**Product:** a hanging six-sided lantern for one tea light, with coloured glass sides and pierced copper-coloured metal, in the Moroccan manner.

**Who and why**
- For people who decorate a room with candlelight. They want coloured light from the sides and cast patterns above and below.
- Middle-priced gift: cost matters, but the look sells it.

**Volume**
- 20,000 a year, one model.

**Must fit**
- Standard tea lights: 38 to 39 mm across, 15 to 17 mm high, about 30 W for four hours.
- Hooks of 3 to 6 mm wire. It only hangs and need not stand.

**Targets**
- At most 400 mm high as it hangs and 200 mm across.
- At most 800 g empty.
- Holds a 28 N pull down on the candle's seat without lasting set.
- Wick at least 35 mm from any glass.
- The candle burns its full four hours with the lantern closed.

**Use**
- A door opens at least 120 degrees and passes the largest tea light. The candle may be lit in place with a long match.
- The door's fastening works with one finger and less than 2 N.
- The door stays shut through a 5 g knock, and the fastening has no loose part to lose.
- No pane comes out if the lantern is laid on its side or turned over.

**Environment**
- Dry rooms. Heat and soot from the flame; wax spills.

**Maker**
- A metal-goods factory with the usual presses, folding, wire, turning, casting, joining, plating and painting, and outside suppliers for glass, plastics, fasteners and special finishes.

The designer's answer:

**What the brief fixes**

1. **The load hangs from the top.** The 28 N goes from the candle's seat up the walls and roof to the hanger. The upper joints are therefore both hot and under load, so they are welded; soft solder could weaken there.
2. **The doorway sets the body's size.** A 39 mm candle should pass between two corner posts even at the sill, where the doorway is narrowest. With 53 mm sides at the floor and posts that reach 6.7 mm in from each corner, the doorway is 41.5 mm wide at the top of the sill. Sides of 50 mm would leave 38.5 mm there, and the candle would have to go in higher up.
3. **The flame then has room.** The sides widen to 78 mm at the top and lean out 10.8 degrees. With the candle pushed against its cup, the wick is still about 42 mm from the glass.

**Body: six posts instead of a wrapped sheet**

4. One sheet folded round all six sides needs a fan-shaped blank about 437 x 165 mm, and two thirds of its wall area is punched out for windows. I use six like posts of 0.8 mm steel instead, each folded 58.8 degrees. The floor's upturned edges make the sills and the roof panels' lower edges make the lintels. The load path is then floor, posts, roof.
5. The floor has six 8 mm air holes, 302 mm² in all, outside a drawn cup that centres the candle and catches wax. The cup is 8 mm deep, so half of a 16 mm candle stands out to grip.

**Roof and bottom: curved one way only**

6. A one-piece drawn roof would be 154 mm across flats and over 100 mm deep. It would need several large draws, and holes pierced in the flat blank would stretch. Six panels of 0.6 mm steel, each bent only about parallel lines, keep their pierced patterns true. Each carries its lintel, cornice, skirt and dome in one stamping.
7. Ten slots in each panel's cornice, about 48 mm² each, give some 2,900 mm² of outlet, nearly ten times the floor holes.
8. The lantern need not stand, so six pierced petals close the bottom to a point. Their tongues meet round the 6 mm stem of an 11 mm ball.

**Hanger**

9. The cap is a 20 mm cylinder with a 26 mm flange. The flange pulls up under the dome's tips, whose opening is 20.3 mm, so the load bears on metal and the tacks only keep the cap in place.
10. The ring is 2.2 mm mild steel wire in a 40 mm bow. Its ends lie straight in the cap's cross holes, so the load has no outward part to spread them. With the lantern's own 6.7 N on top of the 28 N, each side carries 17.3 N at a 10 mm lever: 173 Nmm / 1.05 mm³ = 165 MPa, against a yield of 235 MPa.

**Glass without loose clips**

11. Four clips a pane would mean 20 small parts for the five fixed panes. Instead, each post ends in hooks below and tabs above. A pane comes in edgewise through the doorway, stands in two hooks and leans on the posts, and the wings of two tabs are folded behind its top edge. Posts lap each side of a centred pane by 3.5 mm.
12. The door takes the same pane, so one size of 2.5 mm rolled glass serves all six sides. Four wings on the door's rails hold it.

**Door and bolt**

13. The door is two like stiles lapped over two rails. It lies over the doorway and closes against the sill, so the frame needs no close fit inside the opening. Two pin hinges share one line along the sloping corner, and the door turns 242 degrees.
14. A loose sliding bolt is held down only by its weight, so an upward knock a little over 1 g lifts it. I use one 0.8 mm spring wire whose legs are bent 3 degrees further than they sit; with both formed one degree flat, it still keeps two thirds of its press. I estimate 10.3 Nmm in the wire: over a 13 mm guide that is 0.8 N at each end, 3.2 N over two guides, and 0.8 N of drag at a friction of 0.25. A 1.2 mm wire would press (1.2 / 0.8)⁴ = 5 times as hard and drag with 4 N, twice what the brief allows. A 5 g knock on the 0.26 g wire gives 0.013 N.
15. The bolt stands 7.7 mm in a keeper on the post and lifts 11.3 mm, so its tip clears the keeper by 3.6 mm. Its finger loop cannot pass either guide, so it cannot be lost.

**How each family is made at 20,000 a year**

- *Posts, roof panels, petals, stiles, rails, hinge leaves, guides, keeper:* progressive dies in DC01 strip. The roof panels' cornices are rolled on the multi-slide. Holes are pierced while the strip is flat.
- *Floor:* blanked and pierced at one stroke, then its sills are folded up. Slots through the bends admit the petals' laps.
- *Cup and cap:* drawn, the cup once and the cap in three stages. The cap's cross holes are pierced after drawing.
- *Ring and bolt:* wire former. The bolt's tightest inside radius is 2 mm, 2.5 times its wire.
- *Hinge pins and ball:* cold headed from C10C.
- *Finish:* copper-coloured paint after welding; copper plate on the bolt, which slides.
- *Bought:* rolled glass, cut to size.

**Order of assembly**

1. Weld the cup to the floor. Hook in the petals, weld their laps, tack their seams and braze in the ball.
2. Weld on the posts, then the fixed hinge leaves and keeper.
3. Weld on three roof panels, slide the cap's flange under their tips, and close with the other three. The flange is too wide to go in from above later.
4. Weld the door frame with its leaves and open guides.
5. Paint lantern and door apart.
6. Squeeze the ring shut in the cap.
7. Glaze the five fixed sides, rear pane first, and fold the tabs. Glaze the door.
8. Hang the door, drop in the pins and pinch their tails.
9. Lay the bolt in its guides and close them round it.

**Check against the brief**

- Height as hung, 400 mm: met, 357 mm with the ring upright.
- Width, 200 mm: met, 176 mm across the cornice's corners.
- Mass, 800 g: met, about 680 g.
- Hook of 3 to 6 mm: met; the ring is 37.8 mm inside.
- 28 N pull: met in the ring at 165 MPa; the rest of the path, from floor to cap with its welds, is to be tested.
- Wick to glass, 35 mm: met, about 42 mm.
- Four-hour burn: to be tested, with the temperature of the cap and paint.
- Soot and wax: not shown. The same burn must show where soot settles. The cup has about 1.4 cm³ of room round the candle; a larger spill can run to the air holes, so a spill has to be tried too.
- Door angle, 120 degrees: met, 242 degrees.
- Largest candle through the doorway: met, with 2.5 mm to spare in all. Fingers don't fit beside it, so it is held front and back.
- Bolt under 2 N: about 0.8 N by estimate as drawn, but not yet assured at the limits. Friction of 0.15 to 0.4 on the 3.2 N press gives 0.5 to 1.3 N, and both legs formed one degree steep give 1.3 x 4/3 = 1.7 N. With 0.2 mm less than the drawn 0.4 mm of play in the guides, each leg bends 0.9 degrees further: 1.3 x 4.9/3 = 2.1 N. A least play must be set for the tool that closes them.
- 5 g knock: to be tested; the estimated drag is far above the 0.013 N on the wire.
- No loose fastening part: met.
- Panes held in any position: met; hooks and folded wings overlap both ends by more than the 0.8 mm of play above the pane.
- Patterns above and below: the roof's piercings face the flame. Below, no pattern is shown: light reaches the petals only through the six air holes, mostly in the candle's shadow. The floor must be opened further outside the cup, then tried with a lit candle.
- Cost: not costed. The 18 hand tacks and the glazing are the labour to watch.

Two more trade-offs: the wall leans outward, so an unbolted door swings open by itself; and the cornice rolls stay slightly open at the corners.

design.py (build123d, millimetres) builds the pieces and their assembly, and ends with product, the parts list, where each made piece names the folder of its shop programs. Its other words: bodies: what moves as one, the first standing still; joins: how the copies of a body hold; joints: a tree, each at 0 in the pose drawn; after: joints that move first; holds_by: the pair that keeps a setting, or hand, or load; flexible: thin and springy; stops: copies that meet at the end of a range; order: each copy with the way it comes from, and how far; show: about six seconds of the product at work; stands: false if it is held, hung or bolted down; mounted: what a wall, door or bench holds; set: formed after fitting; slack: loose by nature, but captive; prop: only held or worked on; bends: pressed aside as the other moves; yearly: how many are made in a year; spec: the ratings, loads, sizes and flows of such a product; turn: leaves its place by turning.

FILE: design.py
"""Hanging hexagonal tea-light lantern: stamped steel, coloured rolled glass, hinged door with a sprung wire bolt."""
from collections import namedtuple
from math import asin, atan, cos, degrees, radians, sin, sqrt, tan

from build123d import *


T, FRAME_T = 0.6, 0.8  # sheet of the shell, and of the posts, stiles and door fittings
R = 0.6  # least inside bend radius
TAN30 = tan(radians(30))
STANDING = (Align.CENTER, Align.CENTER, Align.MIN)

# Body: v runs up a face from its lower edge; insets are measured from its corners
SIDE_LOW, SIDE_TOP, BODY_Z, BODY_H = 53, 78, 85, 113
POST_LEG, SILL_V, LINTEL_V = 6.7, 9, 107.5
A_LOW = SIDE_LOW / 2 / TAN30
LEAN = degrees(atan((SIDE_TOP - SIDE_LOW) / 2 / TAN30 / BODY_H))
SPLAY = degrees(atan(sin(radians(LEAN)) * TAN30))
FOLD = 2 * degrees(asin(cos(radians(LEAN)) / 2))
FACE = Location(Plane((0, -A_LOW, BODY_Z), (1, 0, 0), (0, -cos(radians(LEAN)), -sin(radians(LEAN)))))
AIR_D, AIR_CIRCLE, SILL_INSET = 8, 64, 1.2
CUP_BORE, CUP_DEPTH, CUP_R = 41, 8, 2  # takes a standard tea light, and leaves half of it to grip
CANDLE_D, CANDLE_H, WICK_D, WICK_H = 38, 16, 1.6, 8  # standard tea light

# Glass, and the tabs that hold it near its four corners
GLASS_T, ARRIS, PANE_INSET, PANE_V, PANE_H = 2.5, 0.5, 3.2, 2.4, 111
RELIEF_PITCH, RELIEF_AT, RELIEF_DEPTH, RELIEF_LINE = 28, (-9, 48), 0.3, 0.8
LOBE_AT, LOBE_R, DAISY_R, DAISY_RAYS = 6, (7.7, 6), 4.5, 10
GLASS_ROOM, HEAD_ROOM = GLASS_T + 0.3, 0.8  # at the root of a folded wing, and over the pane's top edge
TAB_W, TAB_INSET, EAR = 6, 8.5, 6  # a tab starts from an ear, which widens the post's spot-weld lap
WING_W, WING = 3, 4  # its wing is half as wide, so that the tab folds there and not round the glass's edge
PINCH = degrees(asin((GLASS_ROOM - GLASS_T) / WING))  # a wing is folded past square, until its tip lies on the glass
HOOK_FLARE = 20  # the lower wings are formed in the die: a pane wedges in them by its weight
STOP_W, STOP_INSET, STOP_L = 1.4, 2, 3.2  # a finger, hemmed back at each end of a post, stands between the panes' edges

# Door, hinges and bolt: heights are measured along the corner
DOOR_INSET, STILE_W, RAIL_W = 1.5, 6, {-1: 9, 1: 8}
DOOR_V = {-1: 1, 1: 114}  # bottom and top edge
DOOR_PROUD = FRAME_T + T + GLASS_ROOM + T + 0.4  # stile, rail, glass, wing and clearance
PIN_D, BOLT_D, BOLT_CHAMFER, CURL = 1.6, 0.8, 0.2, 290
WIRE_PLAY, KEEPER_PLAY = 0.4, 1.4  # for paint and the scatter of welded fittings
KNUCKLE_R, GUIDE_R = (PIN_D + WIRE_PLAY) / 2, (BOLT_D + WIRE_PLAY) / 2
HINGE_Y, HINGE_Z = 1, DOOR_PROUD + FRAME_T + KNUCKLE_R
BOLT_Y, BOLT_Z = 1.7, DOOR_PROUD + FRAME_T + GUIDE_R
LEAF_Y, FOOT_W = 7.2, 6.5
DENT_D, DENT_DEPTH, DENT_PITCH, DENT_Y = 3, 0.15, 9, -4.6  # the spot welds' marks on the door leaves
HINGE_L, HINGES_AT = 15, (32.5, 88)
KNUCKLE_L, KNUCKLE_ABOVE, KNUCKLE_BELOW = 5, 0.1, 0.7  # the body's knuckle and its end play: the door bears on its top
KNUCKLE_ROOM = KNUCKLE_R + FRAME_T + 0.6
PIN_HEAD_D, PIN_HEAD_H = 2.8, 0.7
TAIL_W, TAIL_T, TAIL_L, TAIL_PLAY = 2.7, 0.8, 2, 0.4  # the pin's flat, below the hinge
GUIDE_L, GUIDES_AT = 13, (45, 76.5)
KEEPER_AT = GUIDES_AT[0] - GUIDE_L - 1.5  # leaves room for the door to sag in its hinges
LOOP_R, LOOP_REACH, BOLT_LOW, BOLT_HIGH = 2.4, 8.4, 25.8, 28
BOLT_FREE = 3  # each leg is bent so many degrees further than it sits: 3.2 N on the guides and 0.8 N of drag, which holds it shut or lifted
LOOP_SINK = sqrt((LOOP_R - BOLT_D / 2) ** 2 - (LOOP_R - BOLT_D / 2 - WIRE_PLAY) ** 2)
BOLT_AT = GUIDES_AT[0] + GUIDE_L / 2 - LOOP_SINK + 2 * LOOP_R
BOLT_LIFT = GUIDES_AT[1] - GUIDE_L / 2 - (BOLT_AT + 2 * LOOP_R - LOOP_SINK)
BOLT_GRIP = KEEPER_AT + GUIDE_L / 2 - (BOLT_AT - BOLT_LOW)
DOOR_SWING, BOLT_TURN = 241.8, (-275.8, 6.8)

# Roof, cap and ring
LINTEL, SOFFIT, SOFFIT_SLOPE, ROLL_R, LEDGE, CREASE_R = 7.3, 8.7, 35, 4.1, 3.8, 1
SKIRT, SKIRT_SLOPE, STEP, STEP_SLOPE, STEP_R = 35, 60.5, 4, 32, 1.5
DRUM, DRUM_SLOPE, DOME_R, DOME_TIP, TIP_SLOPE = 12.5, 81, 60, 7, 30.5  # the dome's curve begins and ends in a straight
CORNICE_HALF, SLOTS, SLOT_W, SLOT_PITCH = 42.5, 10, 3.4, 6.5
SLOT_AT, ROSETTE_AT, CROWN_AT, VENT_AT = (16.7, 28.2), 62.7, 97.7, 124.2  # along the roof panel from its lower edge
CAP_D, CAP_R, CAP_TOP = 20, 1.5, 327
CAP_FLANGE, CAP_PLAY = 26, 0.3  # the dome's tips rest on its flange
RING_D, RING_WIRE, RING_HOLE, RING_Z, RING_DROOP, RING_REST = 40, 2.2, 2.8, 320, 20, 44.2
RING_STUB, RING_KNEE, RING_GAP = 11, 4, 7  # its ends stand straight in the cap's holes, so that the load doesn't spread it
RING_OFFSET = RING_KNEE + sqrt((RING_D / 2 - RING_KNEE) ** 2 - RING_STUB**2)
KNEE_ANGLE = degrees(asin(RING_STUB / (RING_D / 2 - RING_KNEE)))

# Bottom
PETAL_HEM, PETAL_R, PETAL_TIP = 6, 104, 46  # the curve begins and ends in a straight
TONGUE, FLOWER_AT = 2, 53.5  # along the petal from its tip; the tongues close round the finial's stem
LAP_W, LAP_H = 9, 8  # a petal's lap goes up through a slot in the floor and is spot welded behind the sill
LAP_SLOT_W, LAP_SLOT_DEPTH = LAP_W + 0.4, 1.2
BALL_D = 11
STEM_D, STEM_R, FINIAL_H = 6, 0.3, 16

# Piercings: corners (x, y), each with the bulge of the edge that leaves it
ROSETTE_DIAMOND = [(0, 9.3, 0), (1.9, 12.9, 0), (0, 16.5, 0), (-1.9, 12.9, 0)]
ROSETTE_FAN = [(9.3, 0, 0.6), (16, -3.9, -0.5), (16, 3.9, 0.6)]
ROSETTE_CORNERS = [[(8.6, -20.1, 0), (21.9, -20.1, 0), (21.2, -6.4, 2.1)], [(2.5, 21, 2.6), (19.7, 8.5, 0), (18.5, 21, 0)]]
CROWN_DIAMOND = [(0, -8.2, 0), (3.9, 0, 0), (0, 8.6, 0), (-3.9, 0, 0)]
CROWN_LEAVES = [[(6.3, -7.8, 0), (17.5, -7.8, 0), (14.5, 3.8, 1.1)], [(9.5, 1, -2.2), (10.8, 14.3, -0.3), (6, 18.6, 0), (3.8, 14.3, 1.6)]]
VENT = [(0, -4, 0), (2.3, 0, 0), (0, 4, 0), (-2.3, 0, 0)]
FLOWER_OVAL = [(5.5, 0, -3.1), (16.8, 0, -3.1)]
FLOWER_SEED = [(8.1, 8.1, 0), (13.8, 9.9, 0), (9.9, 13.8, 0)]
PETAL_PAIRS = [[(7.5, 26.8, 0), (15.5, 18, 0), (15.8, 26.8, 0)], [(6.1, -28.4, 0), (9.1, -24.5, 0), (6.1, -21.2, 0), (3.1, -24.5, 0)]]
PETAL_EYE = [(0, -42, 0), (2.9, -38.5, 0), (0, -35, 0), (-2.9, -38.5, 0)]
PUNCH_R = 0.3


def on_face(v, depth):
    """(y, z) of a point behind the front face."""
    return tuple((FACE * Pos(0, v, -depth)).position)[1:]


# A bent section: start (y, z), heading, straights and (angle, inside radius) bends, and the thickness, which lies to the left
Bent = namedtuple("Bent", "start heading steps t", defaults=[T])


def door_leaf(wire_y, bore_r):
    """A flat on the stile that ends in a curl round the wire."""
    return Bent((-LEAF_Y, DOOR_PROUD), 0, [LEAF_Y + wire_y, (CURL, bore_r)], FRAME_T)


def fixed_leaf(wire_y, wire_z, bore_r):
    """A foot on the post's other leg, a shank that stands out past the corner, and a curl round the wire."""
    fold, bend, proud = radians(FOLD), 90 - FOLD, FRAME_T - T
    start = (FOOT_W * cos(fold) + proud * sin(fold), proud * cos(fold) - FOOT_W * sin(fold))
    foot = (start[0] - wire_y + bore_r) / cos(fold)
    back = 2 * R * tan(radians(bend / 2))
    return Bent(start, 180 - FOLD, [foot - back, (-bend, 2 * R), wire_z - start[1] - foot * sin(fold) - back, (-CURL, bore_r)], FRAME_T)


def glass_tab(flat, z, t, room=GLASS_ROOM, angle=90 + PINCH):
    """A flat in front of the glass, a web past its edge, and a wing behind it."""
    return Bent((-flat - R, z), 0, [flat, (-90, R), room - 2 * R, (-angle, R), WING], t)


GLASS_DEPTH = T + FRAME_T  # the posts lie behind the sills and lintels, and the glass lies on the posts
POST_FLAT = POST_LEG - (R + GLASS_DEPTH) * tan(radians(FOLD / 2))
POST = Bent((-POST_LEG, -GLASS_DEPTH), 0, [POST_FLAT, (-FOLD, R), POST_FLAT], FRAME_T)
POST_V = {-1: PANE_V + R, 1: PANE_V + PANE_H + HEAD_ROOM - R}  # its ends, where the tabs begin to bend
HOOK, TAB = glass_tab(EAR, -GLASS_DEPTH, FRAME_T, GLASS_T, 90 - HOOK_FLARE), glass_tab(EAR, -GLASS_DEPTH, FRAME_T)
STOP = Bent((-EAR, -GLASS_DEPTH), 0, [EAR, (-180, FRAME_T), STOP_L], FRAME_T)
SILL_BACK = (R + T) * tan(radians(45 - LEAN / 2))
FLOOR_A = A_LOW - SILL_BACK
SILL = Bent((-FLOOR_A, BODY_Z + T), 180, [(LEAN - 90, R), SILL_V - SILL_BACK])
ROOF = Bent(on_face(LINTEL_V, T), 90 + LEAN, [
    LINTEL, (90 - SOFFIT_SLOPE - LEAN, CREASE_R), SOFFIT, (SOFFIT_SLOPE - 180, ROLL_R), LEDGE, (SKIRT_SLOPE, CREASE_R), SKIRT,
    (STEP_SLOPE - SKIRT_SLOPE, STEP_R), STEP, (DRUM_SLOPE - STEP_SLOPE, STEP_R), DRUM, (TIP_SLOPE - DRUM_SLOPE, DOME_R), DOME_TIP])
TIP, RIM = radians(PETAL_TIP), radians(LEAN)
PETAL_A = A_LOW - 2 * T / cos(RIM)
PETAL_FLAT = (PETAL_A - STEM_D / 2 - PETAL_HEM * sin(RIM) - PETAL_R * (cos(RIM) - cos(TIP)) - (R + T) * (1 - cos(TIP))) / sin(TIP)
PETAL_H = TONGUE + (R + T) * sin(TIP) + PETAL_FLAT * cos(TIP) + PETAL_R * (sin(TIP) - sin(RIM)) + PETAL_HEM * cos(RIM)
PETAL = Bent((-STEM_D / 2, BODY_Z - PETAL_H), 90, [TONGUE, (PETAL_TIP, R), PETAL_FLAT, (LEAN - PETAL_TIP, PETAL_R), PETAL_HEM + LAP_H])
SHOULDER = FACE * Pos(0, -2 * T * tan(RIM), -2 * T)  # where a petal bears under the floor
STILE = Bent((-DOOR_INSET - STILE_W, DOOR_PROUD - FRAME_T), 0, [STILE_W - R - FRAME_T, (-90, R), DOOR_PROUD - R - FRAME_T], FRAME_T)
RAIL = {end: glass_tab(width - R - T, DOOR_PROUD - FRAME_T - T, T) for end, width in RAIL_W.items()}
DOOR_LEAF, GUIDE = door_leaf(HINGE_Y, KNUCKLE_R), door_leaf(BOLT_Y, GUIDE_R)
BODY_LEAF, KEEPER = fixed_leaf(HINGE_Y, HINGE_Z, KNUCKLE_R), fixed_leaf(BOLT_Y, BOLT_Z, (BOLT_D + KEEPER_PLAY) / 2)


def profile(section, up=0):
    """The line of a bent section in the YZ plane, that far into the metal."""
    start, heading, steps, t = section
    at = Vector(start) + Vector(0, up).rotate(Axis.Z, heading)
    with BuildLine() as line:
        for step in steps:
            way = Vector(1, 0).rotate(Axis.Z, heading)
            if isinstance(step, tuple):
                angle, radius = step
                at = JernArc(at, way, radius + (t - up if angle > 0 else up), angle) @ 1
                heading += angle
            else:
                at = Line(at, at + way * step) @ 1
    return Plane.YZ * line.wire()


def first(section, count):
    """The first steps of a section."""
    return section._replace(steps=section.steps[:count])


def sheet_face(section):
    """The cut through a bent section."""
    under, top = profile(section), profile(section, section.t)
    return Face(Wire([*under.edges(), *top.edges(), *(Edge.make_line(under @ k, top @ k) for k in (0, 1))]))


def strip(section, length):
    """A bent section, extruded along X about the origin."""
    with BuildPart() as part:
        extrude(sheet_face(section), length / 2, both=True)
    return part.part


def round_wire(path, d):
    """Wire along a path."""
    with BuildPart() as part:
        with BuildSketch(Plane(path @ 0, z_dir=path % 0)):
            Circle(d / 2)
        sweep(path=path)
    return part.part


def gore(section, half, hole=0):
    """One sixth of a hexagonal shell: a bent section between two mitres, with its edges square to the sheet."""
    with BuildPart() as sector:
        with BuildSketch():
            Polygon((0, 0), (-half, -half / TAN30), (-half, -100), (half, -100), (half, -half / TAN30), align=None)
            if hole:
                Circle(hole / 2, mode=Mode.SUBTRACT)
        extrude(amount=CAP_TOP)
    skin = Shell.extrude(Pos(-50) * profile(section), (100, 0, 0))
    return Solid.thicken(Shell((skin & sector.part).faces()), section.t)


def tangent_plane(section, distance):
    """A sketch plane on a bent section, that far along it."""
    line = profile(section)
    at = distance / line.length
    return Plane(line @ at, (1, 0, 0), Vector(1, 0, 0).cross(line % at))


def piercing(corners, paired=False):
    """The face of a punch; paired, with its mirror image."""
    with BuildSketch() as sketch:
        with BuildLine():
            for (*a, bulge), (*b, _) in zip(corners, corners[1:] + corners[:1]):
                SagittaArc(tuple(a), tuple(b), bulge) if bulge else Line(tuple(a), tuple(b))
        make_face()
        fillet(sketch.vertices(), PUNCH_R)
        if paired:
            mirror(about=Plane.YZ)
    return sketch.sketch


def half_width(v, inset):
    """From the middle of a face to a line that is inset from its corner."""
    return SIDE_LOW / 2 + v * tan(radians(SPLAY)) - inset / cos(radians(SPLAY))


def trapezoid(inset, low, high):
    """The part of a face between two heights, inset from its corners."""
    return Face(Wire.make_polygon([(side * half_width(v, inset), v) for side, v in ((-1, low), (1, low), (1, high), (-1, high))]))


def corner(side, height=0, face=0):
    """A frame on the right (1) or left (-1) corner of a face: X along it, Y off the face, Z outward."""
    return Rot(0, 0, 60 * face) * FACE * Pos(side * SIDE_LOW / 2) * Rot(0, 0, -side * SPLAY) * Pos(0, height) * Rot(0, 0, -side * 90)


def door_end(end):
    """A frame inside the door's top (1) or bottom (-1) flange."""
    return FACE * Pos(0, DOOR_V[end] - end * T) * Rot(0, 0, 90 - 90 * end)


def post_end(end, inset=TAB_INSET, slant=0):
    """A frame just beyond a post's upper (1) or lower (-1) end."""
    return corner(1).inverse() * FACE * Pos(half_width(POST_V[end], inset), POST_V[end]) * Rot(0, 0, 90 - 90 * end - slant) * Pos(0, R)


DOME_END = profile(ROOF) @ 1
CAP_H = CAP_TOP - DOME_END.Z + (CAP_FLANGE / 2 + DOME_END.Y) * tan(radians(TIP_SLOPE)) + T
CAP = Bent((0, 0), 0, [CAP_D / 2 - CAP_R - T, (90, CAP_R), CAP_H - 2 * (CAP_R + T), (-90, CAP_R), (CAP_FLANGE - CAP_D) / 2 - CAP_R])
CUP = Bent((0, 0), 0, [CUP_BORE / 2 - CUP_R, (90, CUP_R), CUP_DEPTH - CUP_R])


def make_sill():  # one flange of the floor
    with BuildPart() as sill:
        add(strip(SILL, SIDE_TOP))
        extrude(FACE * trapezoid(SILL_INSET, -SILL_V, 2 * SILL_V), SILL_V, both=True, mode=Mode.INTERSECT)
        add(strip(first(SILL, 1), LAP_SLOT_W), mode=Mode.SUBTRACT)  # the slot takes the whole bend
    return sill.part


def make_floor():  # its flanges are the window sills
    with BuildPart() as floor:
        with BuildSketch(Plane.XY.offset(BODY_Z)):
            RegularPolygon(FLOOR_A, 6, major_radius=False)
            with PolarLocations(AIR_CIRCLE / 2, 6):
                Circle(AIR_D / 2, mode=Mode.SUBTRACT)
            with PolarLocations(FLOOR_A, 6, 30):
                Rectangle(2 * LAP_SLOT_DEPTH, LAP_SLOT_W, mode=Mode.SUBTRACT)
        extrude(amount=T)
        with PolarLocations(0, 6):
            add(make_sill())
    return floor.part


def make_post(hook=HOOK, tab=TAB, stop=STOP):  # each leg ends in a hook below and a tab above, hidden by sill and lintel
    mitre = Plane(Rot(90 - FOLD / 2, 0, 0))
    with BuildPart() as post:
        add(strip(POST, 3 * BODY_H))
        extrude(corner(1).inverse() * FACE * trapezoid(0, *POST_V.values()), POST_LEG, both=True, mode=Mode.INTERSECT)
        split(bisect_by=mitre)
        for end, section in ((-1, hook), (1, tab)):
            with Locations(post_end(end)):
                add([strip(first(section, 3), TAB_W), strip(section, WING_W)])
        mirror(about=mitre)
        with Locations(*(post_end(end, STOP_INSET, SPLAY) for end in POST_V)):
            add(strip(stop, STOP_W))
    return post.part


def make_roof_panel():  # window lintel, cornice, skirt and dome in one stamping
    with BuildPart() as panel:
        add(gore(ROOF, CORNICE_HALF, hole=CAP_D + CAP_PLAY))
        with BuildSketch(tangent_plane(ROOF, ROSETTE_AT)):
            with PolarLocations(0, 6):
                add([piercing(ROSETTE_DIAMOND), piercing(ROSETTE_FAN)])
            add([piercing(hole, paired=True) for hole in ROSETTE_CORNERS])
        extrude(amount=6, both=True, mode=Mode.SUBTRACT)
        with BuildSketch(tangent_plane(ROOF, CROWN_AT)):
            add([piercing(CROWN_DIAMOND), *(piercing(hole, paired=True) for hole in CROWN_LEAVES)])
        extrude(amount=5, both=True, mode=Mode.SUBTRACT)
        with BuildSketch(tangent_plane(ROOF, VENT_AT)):
            add(piercing(VENT))
        extrude(amount=2, both=True, mode=Mode.SUBTRACT)
        ends = [tangent_plane(ROOF, distance) for distance in SLOT_AT]
        with BuildPart(mode=Mode.PRIVATE) as slot:
            with BuildSketch(Plane.YZ):
                rim = [end.from_local_coords((0, way * out, z)) for end, way in zip(ends, (1, -1)) for out, z in ((0, -1), (0, 1), (12, 1))[::way]]
                Polygon(*((p.Y, p.Z) for p in rim), align=None)
            extrude(amount=SLOT_W / 2, both=True)
            with Locations(*ends):
                Cylinder(SLOT_W / 2, 2)
        with GridLocations(SLOT_PITCH, 0, SLOTS, 1):
            add(slot.part, mode=Mode.SUBTRACT)
    return panel.part


def make_petal():
    with BuildPart() as petal:
        add(gore(PETAL, SIDE_LOW))
        with Locations(SHOULDER * Pos(0, LAP_H)), GridLocations(LAP_W + SIDE_LOW, 0, 2, 1):
            Box(SIDE_LOW, 2 * LAP_H, 4 * T, mode=Mode.SUBTRACT)
        with BuildSketch(tangent_plane(PETAL, FLOWER_AT)):
            with PolarLocations(0, 4):
                add([piercing(FLOWER_OVAL), piercing(FLOWER_SEED)])
            add([piercing(PETAL_EYE), *(piercing(hole, paired=True) for hole in PETAL_PAIRS)])
        extrude(amount=10, both=True, mode=Mode.SUBTRACT)
    return petal.part


def make_finial():
    with BuildPart() as finial:
        with Locations((0, 0, BALL_D / 2)):
            Sphere(BALL_D / 2)
            Cylinder(STEM_D / 2, FINIAL_H - BALL_D / 2, align=STANDING)
        fillet(finial.edges().filter_by(GeomType.CIRCLE).filter_by(lambda e: e.radius < BALL_D / 2 - 1), STEM_R)
    return finial.part


def make_candle_cup():
    with BuildPart() as cup:
        revolve(sheet_face(CUP), Axis.Z)
    return cup.part


def make_cap():  # built as it is drawn, mouth up
    with BuildPart() as cap:
        revolve(sheet_face(CAP), Axis.Z)
        with Locations((0, 0, CAP_TOP - RING_Z)):
            Cylinder(RING_HOLE / 2, 2 * CAP_D, rotation=(0, 90, 0), mode=Mode.SUBTRACT)
    return cap.part


def ring_line():
    """The ring's wire, from end to end; it swings about X."""
    with BuildLine() as line:
        stub = Line((RING_GAP / 2, 0), (RING_STUB, 0))
        knee = JernArc(stub @ 1, stub % 1, RING_KNEE, KNEE_ANGLE)
        CenterArc((0, RING_OFFSET), RING_D / 2, KNEE_ANGLE - 90, 360 - 2 * KNEE_ANGLE)
        mirror([stub, knee], Plane.YZ)
    return line.wire()


def make_ring():
    return round_wire(ring_line(), RING_WIRE)


def make_stile():  # it laps over the rails; its ends are square, so that one die makes both
    return strip(STILE, DOOR_V[1] - DOOR_V[-1])


def make_rail(end, section):  # two wings on its flange hold the door's pane
    with BuildPart() as rail:
        add(strip(first(section, 3), SIDE_TOP))
        extrude(door_end(end).inverse() * FACE * trapezoid(DOOR_INSET + FRAME_T + R, 0, 2 * BODY_H), 2 * DOOR_PROUD, both=True, mode=Mode.INTERSECT)
        with GridLocations(2 * half_width(DOOR_V[end], TAB_INSET + TAB_W), 0, 2, 1):
            add(strip(section, TAB_W))
    return rail.part


def make_top_rail():
    return make_rail(1, RAIL[1])


def make_bottom_rail():
    return make_rail(-1, RAIL[-1])


def make_door_leaf():
    with BuildPart() as leaf:
        add(strip(DOOR_LEAF, HINGE_L))
        with Locations((0, HINGE_Y, HINGE_Z)):
            Box(KNUCKLE_ABOVE + KNUCKLE_L + KNUCKLE_BELOW, 2 * KNUCKLE_ROOM, 2 * KNUCKLE_ROOM, mode=Mode.SUBTRACT)
        with Locations((0, DENT_Y, DOOR_PROUD + FRAME_T)), GridLocations(DENT_PITCH, 0, 2, 1):
            Cylinder(DENT_D / 2, 2 * DENT_DEPTH, mode=Mode.SUBTRACT)
    return leaf.part


def make_body_leaf():  # full width up to its one knuckle
    with BuildPart() as leaf:
        add(strip(BODY_LEAF, HINGE_L))
        with Locations(((KNUCKLE_ABOVE - KNUCKLE_BELOW) / 2, HINGE_Y, HINGE_Z)), GridLocations(KNUCKLE_L + HINGE_L, 0, 2, 1):
            Box(HINGE_L, 2 * KNUCKLE_ROOM, 2 * KNUCKLE_ROOM, mode=Mode.SUBTRACT)
    return leaf.part

def make_hinge_pin():  # it hangs by its head; pliers pinch its tail flat from the side
    with BuildPart() as pin:
        Cylinder(PIN_D / 2, HINGE_L + 2 * TAIL_PLAY)
        with BuildSketch(pin.faces().sort_by(Axis.Z)[0]):
            SlotOverall(TAIL_W, TAIL_T, rotation=90)
        extrude(amount=TAIL_L)
        with Locations((0, 0, HINGE_L / 2)):
            Cylinder(PIN_HEAD_D / 2, PIN_HEAD_H, align=STANDING)
        fillet(pin.edges().sort_by(Axis.Z)[-1], PIN_HEAD_H / 2)
    return pin.part


def make_bolt_guide():  # its curl is closed round the plated bolt after painting
    return strip(GUIDE, GUIDE_L)


def make_keeper():
    return strip(KEEPER, GUIDE_L)


def bolt_line():
    """The bolt's wire as it sits: each leg lies slantwise in its guide, and presses on it at both ends."""
    slant = WIRE_PLAY / GUIDE_L
    low = [(x, slant * (BOLT_AT + x - GUIDES_AT[0])) for x in (-BOLT_LOW, -LOOP_R)]
    high = [(x, slant * (GUIDES_AT[1] - BOLT_AT - x)) for x in (LOOP_R, BOLT_HIGH)]
    with BuildLine() as line:
        loop = CenterArc((0, LOOP_R - LOOP_REACH), LOOP_R, 180, 180)
        FilletPolyline(*low, loop @ 0, radius=LOOP_R)
        FilletPolyline(loop @ 1, *high, radius=LOOP_R)
    return line.wire()


def make_bolt():
    with BuildPart() as bolt:
        add(round_wire(bolt_line(), BOLT_D))
        chamfer([e for face in bolt.faces().filter_by(GeomType.PLANE) for e in face.edges()], BOLT_CHAMFER)
    return bolt.part


def make_pane():  # rolled glass: double-lined quatrefoils round a star of leaves, and daisies between them
    with BuildPart() as motif:
        with BuildSketch():
            for radius in LOBE_R:
                with PolarLocations(LOBE_AT, 4):
                    Circle(radius)
                with PolarLocations(LOBE_AT, 4):
                    Circle(radius - RELIEF_LINE, mode=Mode.SUBTRACT)
            with PolarLocations(LOBE_AT, 4):
                SlotOverall(LOBE_AT, RELIEF_LINE)
            with PolarLocations(LOBE_AT - 2, 4, 45):
                SlotOverall(3.8, RELIEF_LINE)
            with Locations((0, 0), (RELIEF_PITCH / 2, RELIEF_PITCH / 2)):
                Circle(1.2)
            with Locations((RELIEF_PITCH / 2, RELIEF_PITCH / 2)), PolarLocations(DAISY_R, DAISY_RAYS):
                SlotOverall(3.8, RELIEF_LINE)
        extrude(amount=-RELIEF_DEPTH, taper=45)
    with BuildPart() as pane:
        extrude(trapezoid(PANE_INSET, PANE_V, PANE_V + PANE_H), GLASS_T, dir=(0, 0, -1))
        chamfer(pane.edges().filter_by(Plane.XY), ARRIS)
        with Locations(RELIEF_AT), GridLocations(RELIEF_PITCH, RELIEF_PITCH, 3, 5):
            add(motif.part, mode=Mode.SUBTRACT)
    return pane.part


def make_tea_light():
    with BuildPart() as candle:
        Cylinder(CANDLE_D / 2, CANDLE_H, align=STANDING)
        fillet(candle.edges().sort_by(Axis.Z)[0], 1)
        Cylinder(WICK_D / 2, CANDLE_H + WICK_H, align=STANDING)
    return candle.part


def pane_at(face):
    return Rot(0, 0, 60 * face) * FACE * Pos(0, 0, -GLASS_DEPTH)


DOOR_PANE = FACE * Pos(0, DOOR_V[-1] + T - PANE_V, DOOR_PROUD - FRAME_T - T)
STILE_AT = (DOOR_V[-1] + DOOR_V[1]) / 2 / cos(radians(SPLAY)) - (DOOR_INSET + STILE_W / 2) * tan(radians(SPLAY))
HINGES = [corner(1, height) * Pos(0, HINGE_Y, HINGE_Z) * Rot(0, -90, 0) for height in HINGES_AT]
BOLT = corner(-1, BOLT_AT) * Pos(0, BOLT_Y, BOLT_Z)
SIX = range(6)

if __name__ == "__main__":
    post, panel, petal, stile, pane = make_post(), make_roof_panel(), make_petal(), make_stile(), make_pane()
    moving_leaf, body_leaf, pin, guide = make_door_leaf(), make_body_leaf(), make_hinge_pin(), make_bolt_guide()
    assembly = Compound(children=[
        Location() * make_floor(),  # Floor-1
        Pos(0, 0, BODY_Z + T) * make_candle_cup(),  # Candle cup-1
        *[corner(1, 0, k) * post for k in SIX],  # Post
        *[Rot(0, 0, 60 * k) * panel for k in SIX],  # Roof panel
        Pos(0, 0, CAP_TOP) * Rot(180, 0, 0) * make_cap(),  # Cap-1
        Pos(0, 0, RING_Z) * Rot(-RING_DROOP, 0, 0) * make_ring(),  # Ring-1
        *[Rot(0, 0, 60 * k) * petal for k in SIX],  # Petal
        Location() * make_finial(),  # Finial-1
        *[corner(side, STILE_AT) * stile for side in (-1, 1)],  # Stile
        door_end(1) * make_top_rail(),  # Top rail-1
        door_end(-1) * make_bottom_rail(),  # Bottom rail-1
        *[corner(1, height) * moving_leaf for height in HINGES_AT],  # Door leaf
        *[corner(1, height) * body_leaf for height in HINGES_AT],  # Body leaf
        *[hinge * pin for hinge in HINGES],  # Hinge pin
        *[corner(-1, height) * guide for height in GUIDES_AT],  # Bolt guide
        corner(-1, KEEPER_AT) * make_keeper(),  # Keeper-1
        BOLT * make_bolt(),  # Bolt-1
        *[pane_at(k) * pane for k in (1, 4)],  # Amber pane
        *[pane_at(k) * pane for k in (5, 2)],  # Green pane
        DOOR_PANE * pane,  # Yellow pane-1
        pane_at(3) * pane,  # Yellow pane-2
        Pos(0, 0, BODY_Z + 2 * T) * make_tea_light(),  # Tea light-1
    ])


def way(frame, *local):
    """A direction of that frame, in the product's axes."""
    return list((frame * Pos(*local)).position - frame.position)


def put(names, direction, travel=20):
    return {"put": names if isinstance(names, list) else [names], "from": direction, "travel": travel}


def outward(face):
    return way(Rot(0, 0, 60 * face), 0, -1, 0)


def hang_petal(face, swing=20):
    """A petal's lap is hooked through the floor, and the petal is swung inward."""
    pivot = Rot(0, 0, 60 * face) * SHOULDER * Pos(0, 0, T)
    return {"put": [f"Petal-{face + 1}"], "turn": {"at": list(pivot.position), "axis": way(pivot, -1, 0, 0), "angle": swing},
            "path": [way(pivot * Rot(-swing, 0, 0), 0, -30, 0)]}


def glaze(face):
    """A pane comes in edgewise through the doorway, is turned as its foot goes down into the hooks, and is tipped against the posts."""
    hand = 1 if face <= 3 else -1
    tip, twist, *points = PANE_WAYS[min(face, 6 - face)]
    at, *path = ([hand * x, y, z] for x, y, z in points)
    pivot = pane_at(face) * PANE_PIVOT
    return {"put": [PANES[face]], "turn": {"at": list(pivot.position), "axis": way(pivot, -1, 0, 0), "angle": tip},
            "lead": hand * 360 / twist * Vector(path[0]).length, "at": at, "path": path}


MADE = ["Floor", "Candle cup", "Post", "Roof panel", "Cap", "Ring", "Petal", "Finial", "Stile", "Top rail", "Bottom rail",
        "Door leaf", "Body leaf", "Hinge pin", "Bolt guide", "Keeper"]
SET = ["Post", "Top rail", "Bottom rail", "Bolt guide", "Ring", "Hinge pin"]
GRADES = {"Ring": "mild steel S235", "Hinge pin": "cold-heading steel C10C", "Finial": "cold-heading steel C10C"}
GLASS = {"Amber pane": "#e06c00 clear", "Green pane": "#2fb06a clear", "Yellow pane": "#d8c400 clear"}
PANES = {3: "Yellow pane-2", 2: "Green pane-2", 4: "Amber pane-2", 1: "Amber pane-1", 5: "Green pane-1"}
PANE_PIVOT = Pos(0, PANE_V + 1, -8)
# Glazing, from the seat outward: degrees tipped, degrees turned, a point on that turn's axis, and three moves; the left panes mirror the right
PANE_WAYS = {1: (21, 33, (-6, 64, 150), (-30, 3, 8), (-22, -78, -79), (-23, -101, -9)),
             2: (21, -94, (-7, -1, 113), (-22, 2, 4), (-22, -54, 14), (3, -122, -6)),
             3: (40, 81, (72, 21, 119), (-39, 2, 44), (4, -49, -89), (-13, -129, -45))}
DOOR = ["Stile-1", "Stile-2", "Top rail-1", "Bottom rail-1", "Door leaf-1", "Door leaf-2", "Bolt guide-1", "Bolt guide-2", "Yellow pane-1"]
SPOT_WELDS = [
    ("Candle cup-1", "Floor-1"), ("Keeper-1", "Post-6"), *((f"Petal-{k + 1}", "Floor-1") for k in SIX),
    *((f"Post-{k + 1}", other) for k in SIX for other in ("Floor-1", f"Roof panel-{k + 1}", f"Roof panel-{(k + 1) % 6 + 1}")),
    *((f"Stile-{n}", f"{rail} rail-1") for n in (1, 2) for rail in ("Top", "Bottom")),
    *((f"{leaf}-{n}", on) for n in (1, 2) for leaf, on in (("Door leaf", "Stile-2"), ("Body leaf", "Post-1"), ("Bolt guide", "Stile-1")))]
TIG_TACKS = [
    *((f"Roof panel-{k + 1}", other) for k in SIX for other in ("Cap-1", f"Roof panel-{(k + 1) % 6 + 1}")),
    *((f"Petal-{k + 1}", f"Petal-{(k + 1) % 6 + 1}") for k in SIX)]
UP, DOWN, OUT, IN = [0, 0, 1], [0, 0, -1], way(FACE, 0, 0, 1), way(FACE, 0, 0, -1)

product = {
    "name": "Hanging hexagonal tea-light lantern",
    "yearly": 20000,
    "pieces": {
        **{name: {"folder": name.lower().replace(" ", "_"), "material": GRADES.get(name, "steel DC01"), "finish": "#cf8d62 paint",
                  "set": name in SET} for name in MADE},
        "Bolt": {"folder": "bolt", "material": "spring steel", "finish": "copper", "flexible": True},
        **{name: {"bought": "floral rolled glass 2.5 mm, cut to size", "material": "glass", "finish": finish} for name, finish in GLASS.items()},
        "Tea light": {"bought": "tea light candle 38 x 16, 30 W", "material": "wax", "finish": "white", "grams": 14, "prop": True}},
    "bodies": {"frame": [], "door": [*DOOR, "Hinge pin-1", "Hinge pin-2"], "bolt": ["Bolt-1"], "ring": ["Ring-1"]},
    "joins": [*([a, b, "weld"] for a, b in SPOT_WELDS + TIG_TACKS), *([f"Hinge pin-{n}", f"Door leaf-{n}", "stake"] for n in (1, 2)),
              *([f"Petal-{k + 1}", "Finial-1", "solder"] for k in SIX),  # brazed by torch
              ["Tea light-1", "Candle cup-1", "rests"]],
    "joints": [
        {"name": "door", "type": "hinge", "on": "frame", "moves": "door", "at": list(HINGES[0].position), "axis": way(HINGES[0], 0, 0, 1),
         "range": [0, DOOR_SWING], "after": {"bolt.slide": BOLT_LIFT}, "holds_by": "hand"},
        {"name": "bolt", "type": "turn-slide", "on": "door", "moves": "bolt", "at": list(BOLT.position), "axis": way(BOLT, 1, 0, 0),
         "range": {"slide": [0, BOLT_LIFT], "turn": list(BOLT_TURN)}, "holds_by": ["Bolt-1", "Bolt guide-2"]},
        {"name": "ring", "type": "hinge", "on": "frame", "moves": "ring", "at": [0, 0, RING_Z], "axis": [1, 0, 0],
         "range": [RING_DROOP - RING_REST, RING_DROOP + 180 + RING_REST], "slack": True}],
    "stops": [{"joint": "door", "at": 0, "between": ["Stile-1", "Floor-1"]},
              {"joint": "door", "at": DOOR_SWING, "between": ["Bolt guide-2", "Post-2"]},
              {"joint": "bolt.slide", "at": 0, "between": ["Bolt-1", "Bolt guide-1"]},
              {"joint": "bolt.slide", "at": BOLT_LIFT, "between": ["Bolt-1", "Bolt guide-2"]},
              {"joint": "bolt.turn", "at": BOLT_TURN[0], "between": ["Bolt-1", "Post-6"]},
              {"joint": "bolt.turn", "at": BOLT_TURN[1], "between": ["Bolt-1", "Stile-1"]}],
    "bends": [["Bolt-1", "Bolt guide-1"], ["Bolt-1", "Bolt guide-2"]],
    "order": [
        {"put": ["Floor-1"]}, put("Candle cup-1", UP), *(hang_petal(k) for k in SIX), put("Finial-1", DOWN),
        *(put(f"Post-{k + 1}", way(corner(1, 0, k), -1, 0, 0)) for k in SIX),
        put(["Body leaf-1", "Body leaf-2"], outward(1)), put("Keeper-1", outward(5)),
        *(put(f"Roof panel-{k + 1}", outward(k), 40) for k in (0, 1, 2)), put("Cap-1", outward(4), 40),
        *(put(f"Roof panel-{k + 1}", outward(k), 40) for k in (3, 4, 5)),
        # the welded lantern and the welded door are each painted before any glass or wire goes in
        {"put": ["Ring-1"], "path": [[(CAP_D - RING_GAP + 1) / 2, 0, 0], [0, 20, 0]]}, *(glaze(k) for k in PANES),
        {"put": ["Tea light-1"], "path": [[0, 0, 20], [0, -100, 0]]},  # the user puts it in later, through the open door
        {"group": "door", "steps": [
            {"put": ["Stile-1"]}, put(["Top rail-1", "Bottom rail-1"], IN), put("Stile-2", OUT),
            put(["Door leaf-1", "Door leaf-2", "Bolt guide-1", "Bolt guide-2"], OUT), put("Yellow pane-1", IN)]},
        put("@door", OUT), put(["Hinge pin-1", "Hinge pin-2"], way(HINGES[0], 0, 0, 1), 19),
        {"put": ["Bolt-1"], "path": [way(BOLT, BOLT_GRIP + 1, 0, 0), way(BOLT, 0, -5, 0), way(BOLT, 0, 0, 20)]}],
    "show": [{"move": {"ring": 90 + RING_DROOP}, "seconds": 1}, {"move": {"bolt.slide": BOLT_LIFT, "bolt.turn": -80}, "seconds": 0.7},
             {"move": {"door": 125}, "seconds": 1.3}, {"light": True, "seconds": 1}, {"move": {"door": 0}, "seconds": 1.3},
             {"move": {"bolt.slide": 0, "bolt.turn": 0}, "seconds": 0.7}],
    "stands": False, "mounted": ["Ring-1"],
    "spec": {"size": [176, 154, CAP_TOP], "grams": 680, "watts": 30, "run_hours": 4,
             "hot": {"Tea light-1": 80},
             "loads": [{"on": "Floor-1", "newtons": 28, "way": DOWN}]},  # about four times its weight
}
